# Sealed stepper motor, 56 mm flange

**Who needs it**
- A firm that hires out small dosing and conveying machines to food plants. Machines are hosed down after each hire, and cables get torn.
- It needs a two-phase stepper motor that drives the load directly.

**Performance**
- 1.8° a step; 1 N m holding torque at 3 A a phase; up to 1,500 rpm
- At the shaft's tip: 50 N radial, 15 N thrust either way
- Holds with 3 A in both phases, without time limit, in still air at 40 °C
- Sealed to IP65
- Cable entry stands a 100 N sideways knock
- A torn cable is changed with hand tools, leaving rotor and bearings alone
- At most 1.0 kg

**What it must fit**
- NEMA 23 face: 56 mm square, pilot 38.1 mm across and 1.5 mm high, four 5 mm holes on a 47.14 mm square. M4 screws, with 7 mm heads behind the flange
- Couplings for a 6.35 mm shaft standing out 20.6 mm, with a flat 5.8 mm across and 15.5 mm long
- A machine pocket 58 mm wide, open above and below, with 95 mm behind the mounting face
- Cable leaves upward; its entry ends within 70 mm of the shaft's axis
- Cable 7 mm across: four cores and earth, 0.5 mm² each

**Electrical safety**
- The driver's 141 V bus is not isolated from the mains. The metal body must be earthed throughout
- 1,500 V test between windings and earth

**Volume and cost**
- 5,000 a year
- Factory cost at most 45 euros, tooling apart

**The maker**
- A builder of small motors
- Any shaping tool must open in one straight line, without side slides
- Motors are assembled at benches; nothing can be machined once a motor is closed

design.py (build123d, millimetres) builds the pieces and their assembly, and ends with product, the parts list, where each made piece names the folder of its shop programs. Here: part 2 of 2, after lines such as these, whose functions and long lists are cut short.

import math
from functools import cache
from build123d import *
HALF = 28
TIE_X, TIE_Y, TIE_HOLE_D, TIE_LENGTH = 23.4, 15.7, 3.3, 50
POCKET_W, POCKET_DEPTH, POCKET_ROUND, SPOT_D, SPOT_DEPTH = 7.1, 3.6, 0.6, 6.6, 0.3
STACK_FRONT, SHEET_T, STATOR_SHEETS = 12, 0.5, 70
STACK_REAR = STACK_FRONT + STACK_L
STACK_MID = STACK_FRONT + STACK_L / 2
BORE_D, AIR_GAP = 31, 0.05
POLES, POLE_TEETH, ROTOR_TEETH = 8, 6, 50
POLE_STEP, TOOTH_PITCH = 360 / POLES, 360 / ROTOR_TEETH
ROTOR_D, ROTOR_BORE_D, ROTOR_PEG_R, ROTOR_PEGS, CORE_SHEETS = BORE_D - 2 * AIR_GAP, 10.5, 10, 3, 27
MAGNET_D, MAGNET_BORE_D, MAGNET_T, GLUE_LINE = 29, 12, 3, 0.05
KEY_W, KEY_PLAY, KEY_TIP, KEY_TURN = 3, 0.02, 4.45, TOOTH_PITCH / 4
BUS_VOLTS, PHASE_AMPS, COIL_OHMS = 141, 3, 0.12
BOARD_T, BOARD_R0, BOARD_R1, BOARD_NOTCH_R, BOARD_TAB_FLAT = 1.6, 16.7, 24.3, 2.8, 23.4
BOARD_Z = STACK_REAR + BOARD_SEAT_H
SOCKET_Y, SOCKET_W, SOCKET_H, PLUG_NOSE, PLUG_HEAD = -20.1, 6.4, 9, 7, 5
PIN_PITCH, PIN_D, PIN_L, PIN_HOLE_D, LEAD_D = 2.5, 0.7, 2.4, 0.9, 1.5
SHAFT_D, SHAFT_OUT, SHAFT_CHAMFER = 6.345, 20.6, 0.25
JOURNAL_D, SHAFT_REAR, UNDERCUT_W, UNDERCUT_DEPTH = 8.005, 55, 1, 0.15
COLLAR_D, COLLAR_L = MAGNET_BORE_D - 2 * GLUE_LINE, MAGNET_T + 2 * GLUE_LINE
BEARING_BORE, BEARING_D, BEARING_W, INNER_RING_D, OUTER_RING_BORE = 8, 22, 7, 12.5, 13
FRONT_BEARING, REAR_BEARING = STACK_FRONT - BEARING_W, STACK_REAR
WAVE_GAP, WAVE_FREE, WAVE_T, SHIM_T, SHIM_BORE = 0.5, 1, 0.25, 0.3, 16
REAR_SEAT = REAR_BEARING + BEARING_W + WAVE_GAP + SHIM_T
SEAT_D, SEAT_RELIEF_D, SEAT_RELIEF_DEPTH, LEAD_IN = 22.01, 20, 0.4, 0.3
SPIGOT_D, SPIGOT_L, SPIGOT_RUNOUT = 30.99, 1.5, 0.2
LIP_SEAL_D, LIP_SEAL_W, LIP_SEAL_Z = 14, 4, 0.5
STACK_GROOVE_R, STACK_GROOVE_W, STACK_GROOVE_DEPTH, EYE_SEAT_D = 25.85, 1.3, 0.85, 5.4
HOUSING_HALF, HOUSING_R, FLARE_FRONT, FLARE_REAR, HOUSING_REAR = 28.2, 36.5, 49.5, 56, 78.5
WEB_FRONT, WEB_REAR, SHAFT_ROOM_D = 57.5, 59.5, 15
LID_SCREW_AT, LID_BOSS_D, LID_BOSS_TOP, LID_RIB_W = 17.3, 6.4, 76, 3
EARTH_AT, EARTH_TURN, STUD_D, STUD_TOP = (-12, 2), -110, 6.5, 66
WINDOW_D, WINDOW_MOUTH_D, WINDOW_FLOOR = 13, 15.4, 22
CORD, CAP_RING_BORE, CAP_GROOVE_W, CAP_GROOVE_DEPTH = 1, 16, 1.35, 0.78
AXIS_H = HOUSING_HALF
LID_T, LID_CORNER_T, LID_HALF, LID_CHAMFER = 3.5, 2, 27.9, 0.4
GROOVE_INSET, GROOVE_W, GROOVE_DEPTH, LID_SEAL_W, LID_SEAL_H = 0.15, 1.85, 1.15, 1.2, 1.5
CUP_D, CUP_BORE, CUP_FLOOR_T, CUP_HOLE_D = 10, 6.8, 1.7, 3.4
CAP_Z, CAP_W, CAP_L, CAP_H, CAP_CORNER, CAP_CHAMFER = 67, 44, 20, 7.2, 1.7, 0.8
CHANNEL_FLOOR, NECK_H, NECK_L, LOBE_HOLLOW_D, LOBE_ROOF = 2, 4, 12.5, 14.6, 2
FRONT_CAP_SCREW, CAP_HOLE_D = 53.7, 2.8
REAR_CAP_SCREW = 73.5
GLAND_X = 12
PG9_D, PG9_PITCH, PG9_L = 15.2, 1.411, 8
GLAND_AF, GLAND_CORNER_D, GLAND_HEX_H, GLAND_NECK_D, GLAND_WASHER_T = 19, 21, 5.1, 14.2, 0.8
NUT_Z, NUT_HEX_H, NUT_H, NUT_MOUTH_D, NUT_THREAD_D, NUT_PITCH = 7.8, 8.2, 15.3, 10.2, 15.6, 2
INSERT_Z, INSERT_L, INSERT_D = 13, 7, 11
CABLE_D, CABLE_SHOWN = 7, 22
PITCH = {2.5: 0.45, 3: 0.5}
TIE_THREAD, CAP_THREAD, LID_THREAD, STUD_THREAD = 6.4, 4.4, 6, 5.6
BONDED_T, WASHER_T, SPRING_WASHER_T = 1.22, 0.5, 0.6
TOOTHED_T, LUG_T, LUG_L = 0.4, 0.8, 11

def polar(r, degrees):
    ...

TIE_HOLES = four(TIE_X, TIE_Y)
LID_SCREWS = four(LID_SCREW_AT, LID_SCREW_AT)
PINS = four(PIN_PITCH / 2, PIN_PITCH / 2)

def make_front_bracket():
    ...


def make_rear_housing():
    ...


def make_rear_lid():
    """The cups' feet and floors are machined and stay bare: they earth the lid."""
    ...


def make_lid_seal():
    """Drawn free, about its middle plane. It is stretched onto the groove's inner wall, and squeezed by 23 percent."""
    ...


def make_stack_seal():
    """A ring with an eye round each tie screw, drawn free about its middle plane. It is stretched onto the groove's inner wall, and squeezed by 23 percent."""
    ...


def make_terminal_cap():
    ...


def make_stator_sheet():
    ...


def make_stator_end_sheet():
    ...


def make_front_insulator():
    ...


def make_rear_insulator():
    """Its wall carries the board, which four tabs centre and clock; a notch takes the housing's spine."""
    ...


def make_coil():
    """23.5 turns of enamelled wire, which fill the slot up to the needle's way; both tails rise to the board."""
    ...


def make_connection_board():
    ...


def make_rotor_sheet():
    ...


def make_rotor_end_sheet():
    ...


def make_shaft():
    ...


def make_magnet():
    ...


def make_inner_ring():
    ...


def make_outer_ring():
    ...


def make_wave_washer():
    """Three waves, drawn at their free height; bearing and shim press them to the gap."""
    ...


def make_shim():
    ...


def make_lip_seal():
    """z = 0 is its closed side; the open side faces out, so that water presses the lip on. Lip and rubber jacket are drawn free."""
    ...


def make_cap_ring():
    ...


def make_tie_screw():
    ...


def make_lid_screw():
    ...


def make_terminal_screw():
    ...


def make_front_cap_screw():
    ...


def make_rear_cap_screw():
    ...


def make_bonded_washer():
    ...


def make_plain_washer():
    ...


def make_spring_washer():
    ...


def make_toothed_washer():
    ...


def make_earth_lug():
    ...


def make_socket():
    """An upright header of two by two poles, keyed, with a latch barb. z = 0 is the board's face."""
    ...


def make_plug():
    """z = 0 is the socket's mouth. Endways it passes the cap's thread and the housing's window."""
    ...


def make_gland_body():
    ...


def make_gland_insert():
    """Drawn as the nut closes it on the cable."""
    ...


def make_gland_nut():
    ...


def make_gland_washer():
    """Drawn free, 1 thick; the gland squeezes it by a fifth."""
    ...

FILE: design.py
# ---------------------------------------------------------------- assembly

MOTOR = Plane((0, 0, AXIS_H), x_dir=(-1, 0, 0), z_dir=(0, 1, 0)).location
CAP = Location((0, CAP_Z, AXIS_H + HALF))
GLAND = CAP * Location((GLAND_X, 0, CAP_H + GLAND_WASHER_T))


def at(z, xy=(0, 0), turn=0, flip=False):
    """A place on the motor at depth z; a flipped piece points its z to the front."""
    return MOTOR * Location((*xy, z), (0, 0, turn)) * Rot(180 * flip, 0, 0)


def world(x, y, z):
    return [-x, z, AXIS_H + y]


if __name__ == "__main__":
    stator_sheet, rotor_sheet, rotor_end_sheet, coil = make_stator_sheet(), make_rotor_sheet(), make_rotor_end_sheet(), make_coil()
    inner_ring, outer_ring, stack_seal, cap_ring = make_inner_ring(), make_outer_ring(), make_stack_seal(), make_cap_ring()
    tie_screw, lid_screw = make_tie_screw(), make_lid_screw()
    bonded_washer, spring_washer = make_bonded_washer(), make_spring_washer()
    cup_floor = LID_BOSS_TOP + CUP_FLOOR_T
    front_lug = CAP * Location((0, FRONT_CAP_SCREW - CAP_Z, CAP_H))
    rear_lug = CAP * Location((0, REAR_CAP_SCREW - CAP_Z, CHANNEL_FLOOR))
    socket_top = BOARD_Z + BOARD_T + SOCKET_H
    # The cores lie back to back against the collar, each counted from there.
    cores = [[at(STACK_MID + way * (COLLAR_L / 2 + k * SHEET_T), flip=way < 0) for k in range(CORE_SHEETS)] for way in (-1, 1)]

    assembly = Compound(children=[
        at(0) * make_front_bracket(),  # Front bracket-1
        at(0) * make_rear_housing(),  # Rear housing-1
        at(HOUSING_REAR) * make_rear_lid(),  # Rear lid-1
        at(HOUSING_REAR + GROOVE_DEPTH / 2) * make_lid_seal(),  # Lid seal-1
        CAP * make_terminal_cap(),  # Terminal cap-1
        *[at(STACK_FRONT + k * SHEET_T) * stator_sheet for k in range(STATOR_SHEETS - 1)],  # Stator sheet
        at(STACK_REAR - SHEET_T) * make_stator_end_sheet(),  # Stator end sheet-1
        at(STACK_FRONT, flip=True) * make_front_insulator(),  # Front insulator-1
        at(STACK_REAR) * make_rear_insulator(),  # Rear insulator-1
        *[at(STACK_MID, turn=pole * POLE_STEP) * coil for pole in range(POLES)],  # Coil
        at(BOARD_Z) * make_connection_board(),  # Connection board-1
        at(0) * make_shaft(),  # Shaft-1
        *[place * rotor_sheet for core in cores for place in core[:-1]],  # Rotor sheet
        *[core[-1] * rotor_end_sheet for core in cores],  # Rotor end sheet
        at(STACK_MID - MAGNET_T / 2) * make_magnet(),  # Magnet-1
        *[at(z) * inner_ring for z in (FRONT_BEARING, REAR_BEARING)],  # Bearing inner ring
        *[at(z) * outer_ring for z in (FRONT_BEARING, REAR_BEARING)],  # Bearing outer ring
        at(REAR_SEAT - SHIM_T - WAVE_GAP / 2) * make_wave_washer(),  # Wave washer-1
        at(REAR_SEAT - SHIM_T) * make_shim(),  # Shim-1
        at(LIP_SEAL_Z + LIP_SEAL_W, flip=True) * make_lip_seal(),  # Lip seal-1
        *[at(z) * stack_seal for z in (STACK_FRONT - STACK_GROOVE_DEPTH / 2, STACK_REAR + STACK_GROOVE_DEPTH / 2)],  # Stack seal
        *[CAP * Location((x, 0, -CAP_GROOVE_DEPTH / 2)) * cap_ring for x in (GLAND_X, -GLAND_X)],  # Cap O-ring
        *[at(POCKET_DEPTH, xy, flip=True) * bonded_washer for xy in TIE_HOLES],  # Bonded washer
        *[at(cup_floor, xy) * bonded_washer for xy in LID_SCREWS],  # Bonded washer
        *[at(POCKET_DEPTH - BONDED_T, xy, turn, flip=True) * tie_screw for xy, turn in zip(TIE_HOLES, (0, 45, 0, 0))],  # Tie screw
        *[at(cup_floor + BONDED_T, xy) * lid_screw for xy in LID_SCREWS],  # Lid screw
        front_lug * make_plain_washer(),  # Plain washer-1
        front_lug * Location((0, 0, WASHER_T)) * spring_washer,  # Spring washer-1
        front_lug * Location((0, 0, WASHER_T + SPRING_WASHER_T)) * make_front_cap_screw(),  # Front cap screw-1
        rear_lug * spring_washer,  # Spring washer-2
        rear_lug * Location((0, 0, SPRING_WASHER_T)) * make_rear_cap_screw(),  # Rear cap screw-1
        at(STUD_TOP, EARTH_AT) * make_toothed_washer(),  # Toothed washer-1
        at(STUD_TOP + TOOTHED_T, EARTH_AT, EARTH_TURN) * make_earth_lug(),  # Earth lug-1
        at(STUD_TOP + TOOTHED_T + LUG_T, EARTH_AT) * make_terminal_screw(),  # Terminal screw-1
        at(BOARD_Z + BOARD_T, (0, SOCKET_Y)) * make_socket(),  # Socket-1
        at(socket_top, (0, SOCKET_Y)) * make_plug(),  # Plug-1
        GLAND * Location((0, 0, -(GLAND_WASHER_T + 1) / 2)) * make_gland_washer(),  # Gland washer-1
        GLAND * make_gland_body(),  # Gland body-1
        GLAND * Location((0, 0, INSERT_Z)) * make_gland_insert(),  # Gland insert-1
        GLAND * Location((0, 0, NUT_Z), (0, 0, 4)) * make_gland_nut(),  # Gland nut-1
    ])

    def copies(name, first, last):
        return [f"{name}-{k}" for k in range(first, last + 1)]

    def thread(male, d, pitch, start, end):
        return {"male": male, "d": d, "pitch": pitch, "from": list(start), "to": list(end)}

    def put(names, way, travel):
        return {"put": [names] if isinstance(names, str) else names, "from": way, "travel": travel}

    def centring(face, way):
        """An end bracket's bearing seat, and the spigot that runs true to it. way: toward the stack."""
        return {"features": [{"at": [SEAT_D / 2, 0, face - way * BEARING_W / 2], "size": "JS6"},
                             {"at": [SPIGOT_D / 2, 0, face + way * SPIGOT_L / 2], "size": "js6", "position": 0.018}]}

    def tooth_tips(d, angle, size):
        return {"features": [{"at": [*polar(d / 2, angle), SHEET_T / 2], "size": size}]}

    def run(d, finish, *stations):
        return {"d": d, "finish": finish, "through": [["frame", world(*point), way] for point, way in stations]}

    FRONT, BACK, UP, DOWN = [0, -1, 0], [0, 1, 0], [0, 0, 1], [0, 0, -1]
    LEFT, RIGHT = [-1, 0, 0], [1, 0, 0]
    stator_sheets, coils = [*copies("Stator sheet", 1, STATOR_SHEETS - 1), "Stator end sheet-1"], copies("Coil", 1, POLES)
    front_core, rear_core = ([*copies("Rotor sheet", k * (CORE_SHEETS - 1) + 1, (k + 1) * (CORE_SHEETS - 1)), f"Rotor end sheet-{k + 1}"] for k in range(2))
    over_undercut = round(UNDERCUT_W / SHEET_T)
    gland = "cable gland PG9, polyamide, IP68, for cable of 4 to 8 mm"
    gland_top = HALF + CAP_H + GLAND_WASHER_T + NUT_Z + NUT_H
    phase_colours = ["red plastic", "yellow plastic", "blue plastic", "orange plastic"]
    # where the five cores leave the jacket: four phase cores, then earth
    jacket_end = HALF + 2
    core_ends = [(x - GLAND_X, jacket_end, CAP_Z + z) for x, z in (polar(1.6, angle) for angle in (-18, 198, 126, 54, 270))]

    def phase_core(end, pin):
        """Down through the window, round a service loop, and over into the plug."""
        (x, y), plug_top = pin, socket_top + PLUG_HEAD
        z, bend = plug_top + 6.5 - y, 6 - y
        return [(end, DOWN), ((end[0], WINDOW_FLOOR + 2, end[2]), DOWN), ((x / 2 - 3, 13 + x, z - 3.5), LEFT), ((7, 13 + x, z - 2), LEFT), ((15 + x, 5, z - 1), DOWN),
                ((7.5, -3 - x, z), RIGHT), ((x, -10.5, z), DOWN), ((x, SOCKET_Y + y + bend, z), DOWN), ((x, SOCKET_Y + y, z - bend), FRONT), ((x, SOCKET_Y + y, plug_top - 2), FRONT)]

    def earth_core(end):
        """Down through the window and in a wider loop along the web, under the phase cores, to the lug."""
        (dx, dy), z = polar(1, EARTH_TURN + 90), WEB_REAR + 2.5
        barrel = [((EARTH_AT[0] + dx * reach, EARTH_AT[1] + dy * reach, STUD_TOP + TOOTHED_T + 1.6), [dx, 0, -dy]) for reach in (LUG_L + 0.5, LUG_L - 3)]
        return [(end, DOWN), ((end[0], WINDOW_FLOOR + 2, end[2]), DOWN), ((-2, 14, z), LEFT), ((8, 13, z), [-1, 0, -0.3]), ((21, 0, z), DOWN), ((13, -9, z + 1.5), RIGHT), *barrel]

    product = {
        "name": "Two-phase stepper motor, 56 mm flange, IP65",
        "yearly": 5000,
        "pieces": {
            # The bracket is painted black all over but for its mounting and joint faces, pilot rim, seats and spot faces
            "Front bracket": {"folder": "front_bracket", "material": "aluminium A380", "finish": "aluminium", "inside": "black paint"},
            # All sheets are stamped from strip that comes insulated on both faces (EN 10342, class EC-5).
            # The stator is ground and painted as a finished stack, so only the sheets' outer edges carry paint
            "Stator sheet": {"folder": "stator_sheet", "material": "electrical steel M400-50A", "finish": "black paint"},
            "Stator end sheet": {"folder": "stator_end_sheet", "material": "electrical steel M400-50A", "finish": "black paint"},
            "Rotor sheet": {"folder": "rotor_sheet", "material": "electrical steel M400-50A", "finish": "steel"},
            "Rotor end sheet": {"folder": "rotor_end_sheet", "material": "electrical steel M400-50A", "finish": "steel"},
            "Front insulator": {"folder": "front_insulator", "material": "PBT-GF30 V0", "finish": "#ece8dc plastic"},
            "Rear insulator": {"folder": "rear_insulator", "material": "PBT-GF30 V0", "finish": "#ece8dc plastic"},
            "Coil": {"folder": "coil", "material": "copper", "finish": "copper", "flexible": True},
            "Connection board": {"folder": "connection_board", "material": "FR4", "finish": "green plastic"},
            "Shaft": {"folder": "shaft", "material": "stainless steel 303", "finish": "stainless steel"},
            "Rear housing": {"folder": "rear_housing", "material": "aluminium A380", "finish": "black paint", "threads": [
                *[thread(False, 3, 0.5, (x, y, STACK_REAR + STACK_GROOVE_DEPTH), (x, y, STACK_REAR + TIE_THREAD)) for x, y in TIE_HOLES]]},
            "Rear lid": {"folder": "rear_lid", "material": "aluminium A380", "finish": "black paint"},
            "Lid seal": {"folder": "lid_seal", "material": "rubber NBR", "finish": "black rubber"},
            "Stack seal": {"folder": "stack_seal", "material": "rubber NBR", "finish": "black rubber"},
            "Terminal cap": {"folder": "terminal_cap", "material": "aluminium A380", "finish": "black paint"},
            "Magnet": {"bought": "NdFeB ring magnet 29 x 12 x 3, N42SH, magnetised axially", "material": "NdFeB", "finish": "nickel", "grams": 12.3},
            "Bearing inner ring": {"bought": "BEARING 608", "grams": 4},
            "Bearing outer ring": {"bought": "BEARING 608", "grams": 8},
            "Wave washer": {"bought": "wave spring washer 16.2 x 21.4 x 0.25, three waves, 1 high, 28 N at 0.5", "material": "spring steel", "finish": "blackened steel", "flexible": True, "grams": 0.3},
            "Shim": {"bought": "shim ring DIN 988 16 x 22 x 0.3", "material": "spring steel", "finish": "steel", "grams": 0.4},
            "Lip seal": {"bought": "rotary shaft lip seal 7 x 14 x 4 NBR, stainless spring", "material": "rubber NBR", "finish": "black rubber", "grams": 1},
            "Cap O-ring": {"bought": "ORING 16x1", "material": "rubber NBR"},
            "Bonded washer": {"bought": "bonded sealing washer M3, 3.05 x 6.35 x 1.22, steel plated with conductive black zinc-nickel, NBR lip", "material": "steel", "finish": "blackened steel", "grams": 0.2},
            # Tie and lid screws are set with medium threadlocker in bare threads; earth and cap screws have lock washers.
            "Tie screw": {"bought": f"pan head screw JIS B 1111 annex M3x{TIE_LENGTH}, cross recess", "material": "steel", "finish": "zinc steel", "threads": [
                thread(True, 3, PITCH[3], (0, 0, 0), (0, 0, -TIE_LENGTH))]},
            "Lid screw": {"bought": "ISO7045 M3x8", "finish": "zinc steel"},
            "Terminal screw": {"bought": "ISO7045 M3x6", "finish": "zinc steel"},
            "Front cap screw": {"bought": "ISO7045 M2.5x12", "finish": "nickel"},
            "Rear cap screw": {"bought": "ISO7045 M2.5x6", "finish": "nickel"},
            "Plain washer": {"bought": "ISO7089 M2.5", "finish": "nickel"},
            "Spring washer": {"bought": "split lock washer DIN 127 M2.5", "material": "steel", "finish": "nickel"},
            "Toothed washer": {"bought": "toothed lock washer DIN 6798 M3", "material": "steel", "finish": "zinc steel"},
            "Earth lug": {"bought": "crimp ring terminal M3, 0.5 mm2", "material": "copper", "finish": "tin", "grams": 0.5},
            "Socket": {"bought": "board connector socket, upright, 2 x 2 poles, 2.5 mm pitch, keyed, 250 V 5 A", "material": "PA6", "finish": "white plastic", "grams": 0.5},
            "Plug": {"bought": "wire connector plug, 2 x 2 poles, 2.5 mm pitch, latching, 250 V 5 A", "material": "PA6", "finish": "white plastic", "grams": 0.6},
            "Gland washer": {"bought": "flat sealing washer PG9, 15.2 x 19 x 1 NBR", "material": "rubber NBR", "finish": "black rubber", "grams": 0.2},
            "Gland body": {"bought": gland, "material": "PA6", "finish": "#8f979e plastic", "grams": 4, "threads": [
                thread(True, PG9_D, PG9_PITCH, (0, 0, 0), (0, 0, -PG9_L)), thread(True, NUT_THREAD_D, NUT_PITCH, (0, 0, NUT_Z), (0, 0, NUT_Z + 6.5))]},
            "Gland insert": {"bought": gland, "material": "rubber CR", "finish": "black rubber", "grams": 0.6},
            "Gland nut": {"bought": gland, "material": "PA6", "finish": "#8f979e plastic", "grams": 2.5, "threads": [
                thread(False, NUT_THREAD_D, NUT_PITCH, (0, 0, 0), (0, 0, NUT_HEX_H))]},
        },
        "bodies": {"frame": ["Front bracket-1"],
                   "rotor": ["Shaft-1", "Magnet-1", *front_core, *rear_core, *copies("Bearing inner ring", 1, 2)]},
        "joins": [
            *[[a, b, "glue"] for stack in (stator_sheets, front_core, rear_core) for a, b in zip(stack, stack[1:])],
            *[[sheet, "Shaft-1", "press"] for sheet in front_core[over_undercut:] + rear_core[over_undercut:]],
            ["Magnet-1", front_core[0], "glue"], ["Magnet-1", rear_core[0], "glue"],
            *[[name, "Shaft-1", "press"] for name in copies("Bearing inner ring", 1, 2)],
            ["Front insulator-1", stator_sheets[0], "glue"], ["Rear insulator-1", stator_sheets[-1], "glue"],
            *[[name, "Rear insulator-1", "glue"] for name in coils],
            *[[name, "Connection board-1", "solder"] for name in [*coils, "Socket-1"]],
            ["Connection board-1", "Rear insulator-1", "glue"],
            ["Lip seal-1", "Front bracket-1", "press"], ["Lid seal-1", "Rear lid-1", "press"],
            ["Stack seal-1", "Front bracket-1", "press"], ["Stack seal-2", "Rear housing-1", "press"],
            ["Plug-1", "Socket-1", "snap"],
        ],
        "joints": [{"name": "shaft", "type": "hinge", "on": "frame", "moves": "rotor", "at": world(0, 0, 0), "axis": FRONT}],
        # Direct drive, to 1500 rpm. With 3 A in both phases the iron holds 1.2 N m; the rating is a holding torque, and the torque falls with speed.
        # At rest the class F winding takes 8.8 W cold: in still air of 40 C it reaches 100 C and the case 78 C, with no heat sink.
        "drives": [{"joint": "shaft", "by": [stator_sheets[STATOR_SHEETS // 4], front_core[CORE_SHEETS // 2]], "rated": 1, "peak": 1, "speed": 9000, "brake": False}],
        "tools": [{"on": "Shaft-1", "at": world(0, 0, -SHAFT_OUT), "payload_kg": 5}],
        # Supply: the cabinet's fused constant-current driver rectifies 100 V AC, and chops 3 A into each phase from a bus of 141 V that isn't isolated from the mains.
        # Phase A: blue and orange cores, plug, socket, board, coils 3, 5, 7, 1 in series with alternating polarity; 0.49 ohm and about 3.6 mH.
        # Phase B: red and yellow cores, the same way to coils 8, 2, 4, 6. Cores are 0.5 mm2; plug and socket bear 5 A.
        # Earth (class I): green core to the ring lug on the housing's bare boss. It has the most slack, and is the last to take a pull.
        # From the housing: to the stack by the bare joint face and the interlocked pegs; to the flange by the tie screws, whose washers bear on bare spot faces;
        # to the lid by its four bare feet on bare bosses, and by its screws; to the cap by its bare underside.
        # The motor has no brake, encoder or fan; the cabinet's stop button drops the driver's contactor.
        "cables": [
            run(CABLE_D, "black rubber", ((-GLAND_X, jacket_end, CAP_Z), UP), ((-GLAND_X, gland_top + 2, CAP_Z), UP), ((1 - GLAND_X, gland_top + CABLE_SHOWN, CAP_Z), [-0.1, 0, 1])),
            *[run(LEAD_D, colour, *phase_core(end, pin)) for end, pin, colour in zip(core_ends, PINS, phase_colours)],
            run(LEAD_D, "green plastic", *earth_core(core_ends[4])),
        ],
        # Sheets are stacked in their die and handled as packs, and the rotor is magnetised in the closed motor
        "order": [
            {"group": "board", "steps": [{"put": ["Connection board-1"]}, put("Socket-1", BACK, 5)]},
            {"group": "stator", "steps": [
                {"put": stator_sheets[:1]}, *[put(sheet, BACK, 5) for sheet in stator_sheets[1:]],
                put("Front insulator-1", FRONT, 25), put("Rear insulator-1", BACK, 25),
                {"put": coils, "in_place": "wound"}, put("@board", BACK, 10)]},
            {"group": "rotor", "steps": [
                {"put": ["Shaft-1"]}, *[put(sheet, FRONT, 55) for sheet in front_core], put("Magnet-1", BACK, 30), *[put(sheet, BACK, 30) for sheet in rear_core],
                put(["Bearing inner ring-1", "Bearing outer ring-1"], FRONT, 40), put(["Bearing inner ring-2", "Bearing outer ring-2"], BACK, 15)]},
            {"group": "front end", "steps": [{"put": ["Front bracket-1"]}, put("Lip seal-1", BACK, 20), put("Stack seal-1", BACK, 10)]},
            # Cable, gland, plug and lug are made up on the bench, and go in and come out as one through the cap's thread.
            {"group": "gland", "steps": [{"put": ["Gland body-1"]}, put("Gland washer-1", DOWN, 12)]},
            {"put": ["Rear housing-1"]}, put("Shim-1", FRONT, 15), put("Wave washer-1", FRONT, 15), put("Stack seal-2", FRONT, 10),
            put("@stator", FRONT, 25), put("@rotor", FRONT, 55), put("@front end", FRONT, 40),
            put(copies("Bonded washer", 1, 4), FRONT, 10), put(copies("Tie screw", 1, 4), FRONT, 60),
            put(copies("Cap O-ring", 1, 2), UP, 5), put("Terminal cap-1", UP, 10),
            put("Plain washer-1", UP, 5), put(copies("Spring washer", 1, 2), UP, 10), put(["Front cap screw-1", "Rear cap screw-1"], UP, 20),
            put("@gland", UP, 15), put("Gland insert-1", UP, 12), put("Gland nut-1", UP, 20),
            put("Plug-1", BACK, 25), put("Toothed washer-1", BACK, 20), put("Earth lug-1", BACK, 20), put("Terminal screw-1", BACK, 20),
            {"group": "lid", "steps": [{"put": ["Rear lid-1"]}, put("Lid seal-1", FRONT, 6)]},
            put("@lid", BACK, 8), put(copies("Bonded washer", 5, 8), BACK, 8), put(copies("Lid screw", 1, 4), BACK, 15),
        ],
        "show": [
            *[step for k in range(1, 5) for step in ({"move": {"shaft": 90 * k}, "seconds": 0.45}, {"move": {"shaft": 90 * k}, "seconds": 0.25})],
            {"move": {"shaft": 1080}, "seconds": 1.6, "steady": True}, {"move": {"shaft": 0}, "seconds": 1.8}],
        # The air gap hangs on these: each bracket's bearing seat and spigot, cut in one holding, the stator's bore and the rotor's rim.
        "tolerances": {
            "Front bracket": centring(STACK_FRONT, 1),
            "Rear housing": centring(STACK_REAR, -1),
            **{name: tooth_tips(BORE_D, TOOTH_PITCH / 2, "H6") for name in ("Stator sheet", "Stator end sheet")},
            **{name: tooth_tips(ROTOR_D, KEY_TURN + TOOTH_PITCH / 2, "h6") for name in ("Rotor sheet", "Rotor end sheet")},
        },
        "carries": [{"on": ["Shaft-1"], "newtons": 50}],
        "stands": False, "mounted": ["Front bracket-1"], "part_of": "food machine",
        "spec": {"grams": 900, "volts": BUS_VOLTS, "size": [2 * HALF, SHAFT_OUT + HOUSING_REAR + LID_T, 87], "ip": 65, "mates": [["Front bracket-1", "NEMA 23"]],
                 "loads": [{"on": "Shaft-1", "newtons": 50, "way": DOWN, "at": world(0, 0, -SHAFT_OUT)}, {"on": "Shaft-1", "newtons": 15, "way": BACK, "at": world(0, 0, -SHAFT_OUT)},
                           {"joint": "shaft", "newton_metres": 1}]},
    }
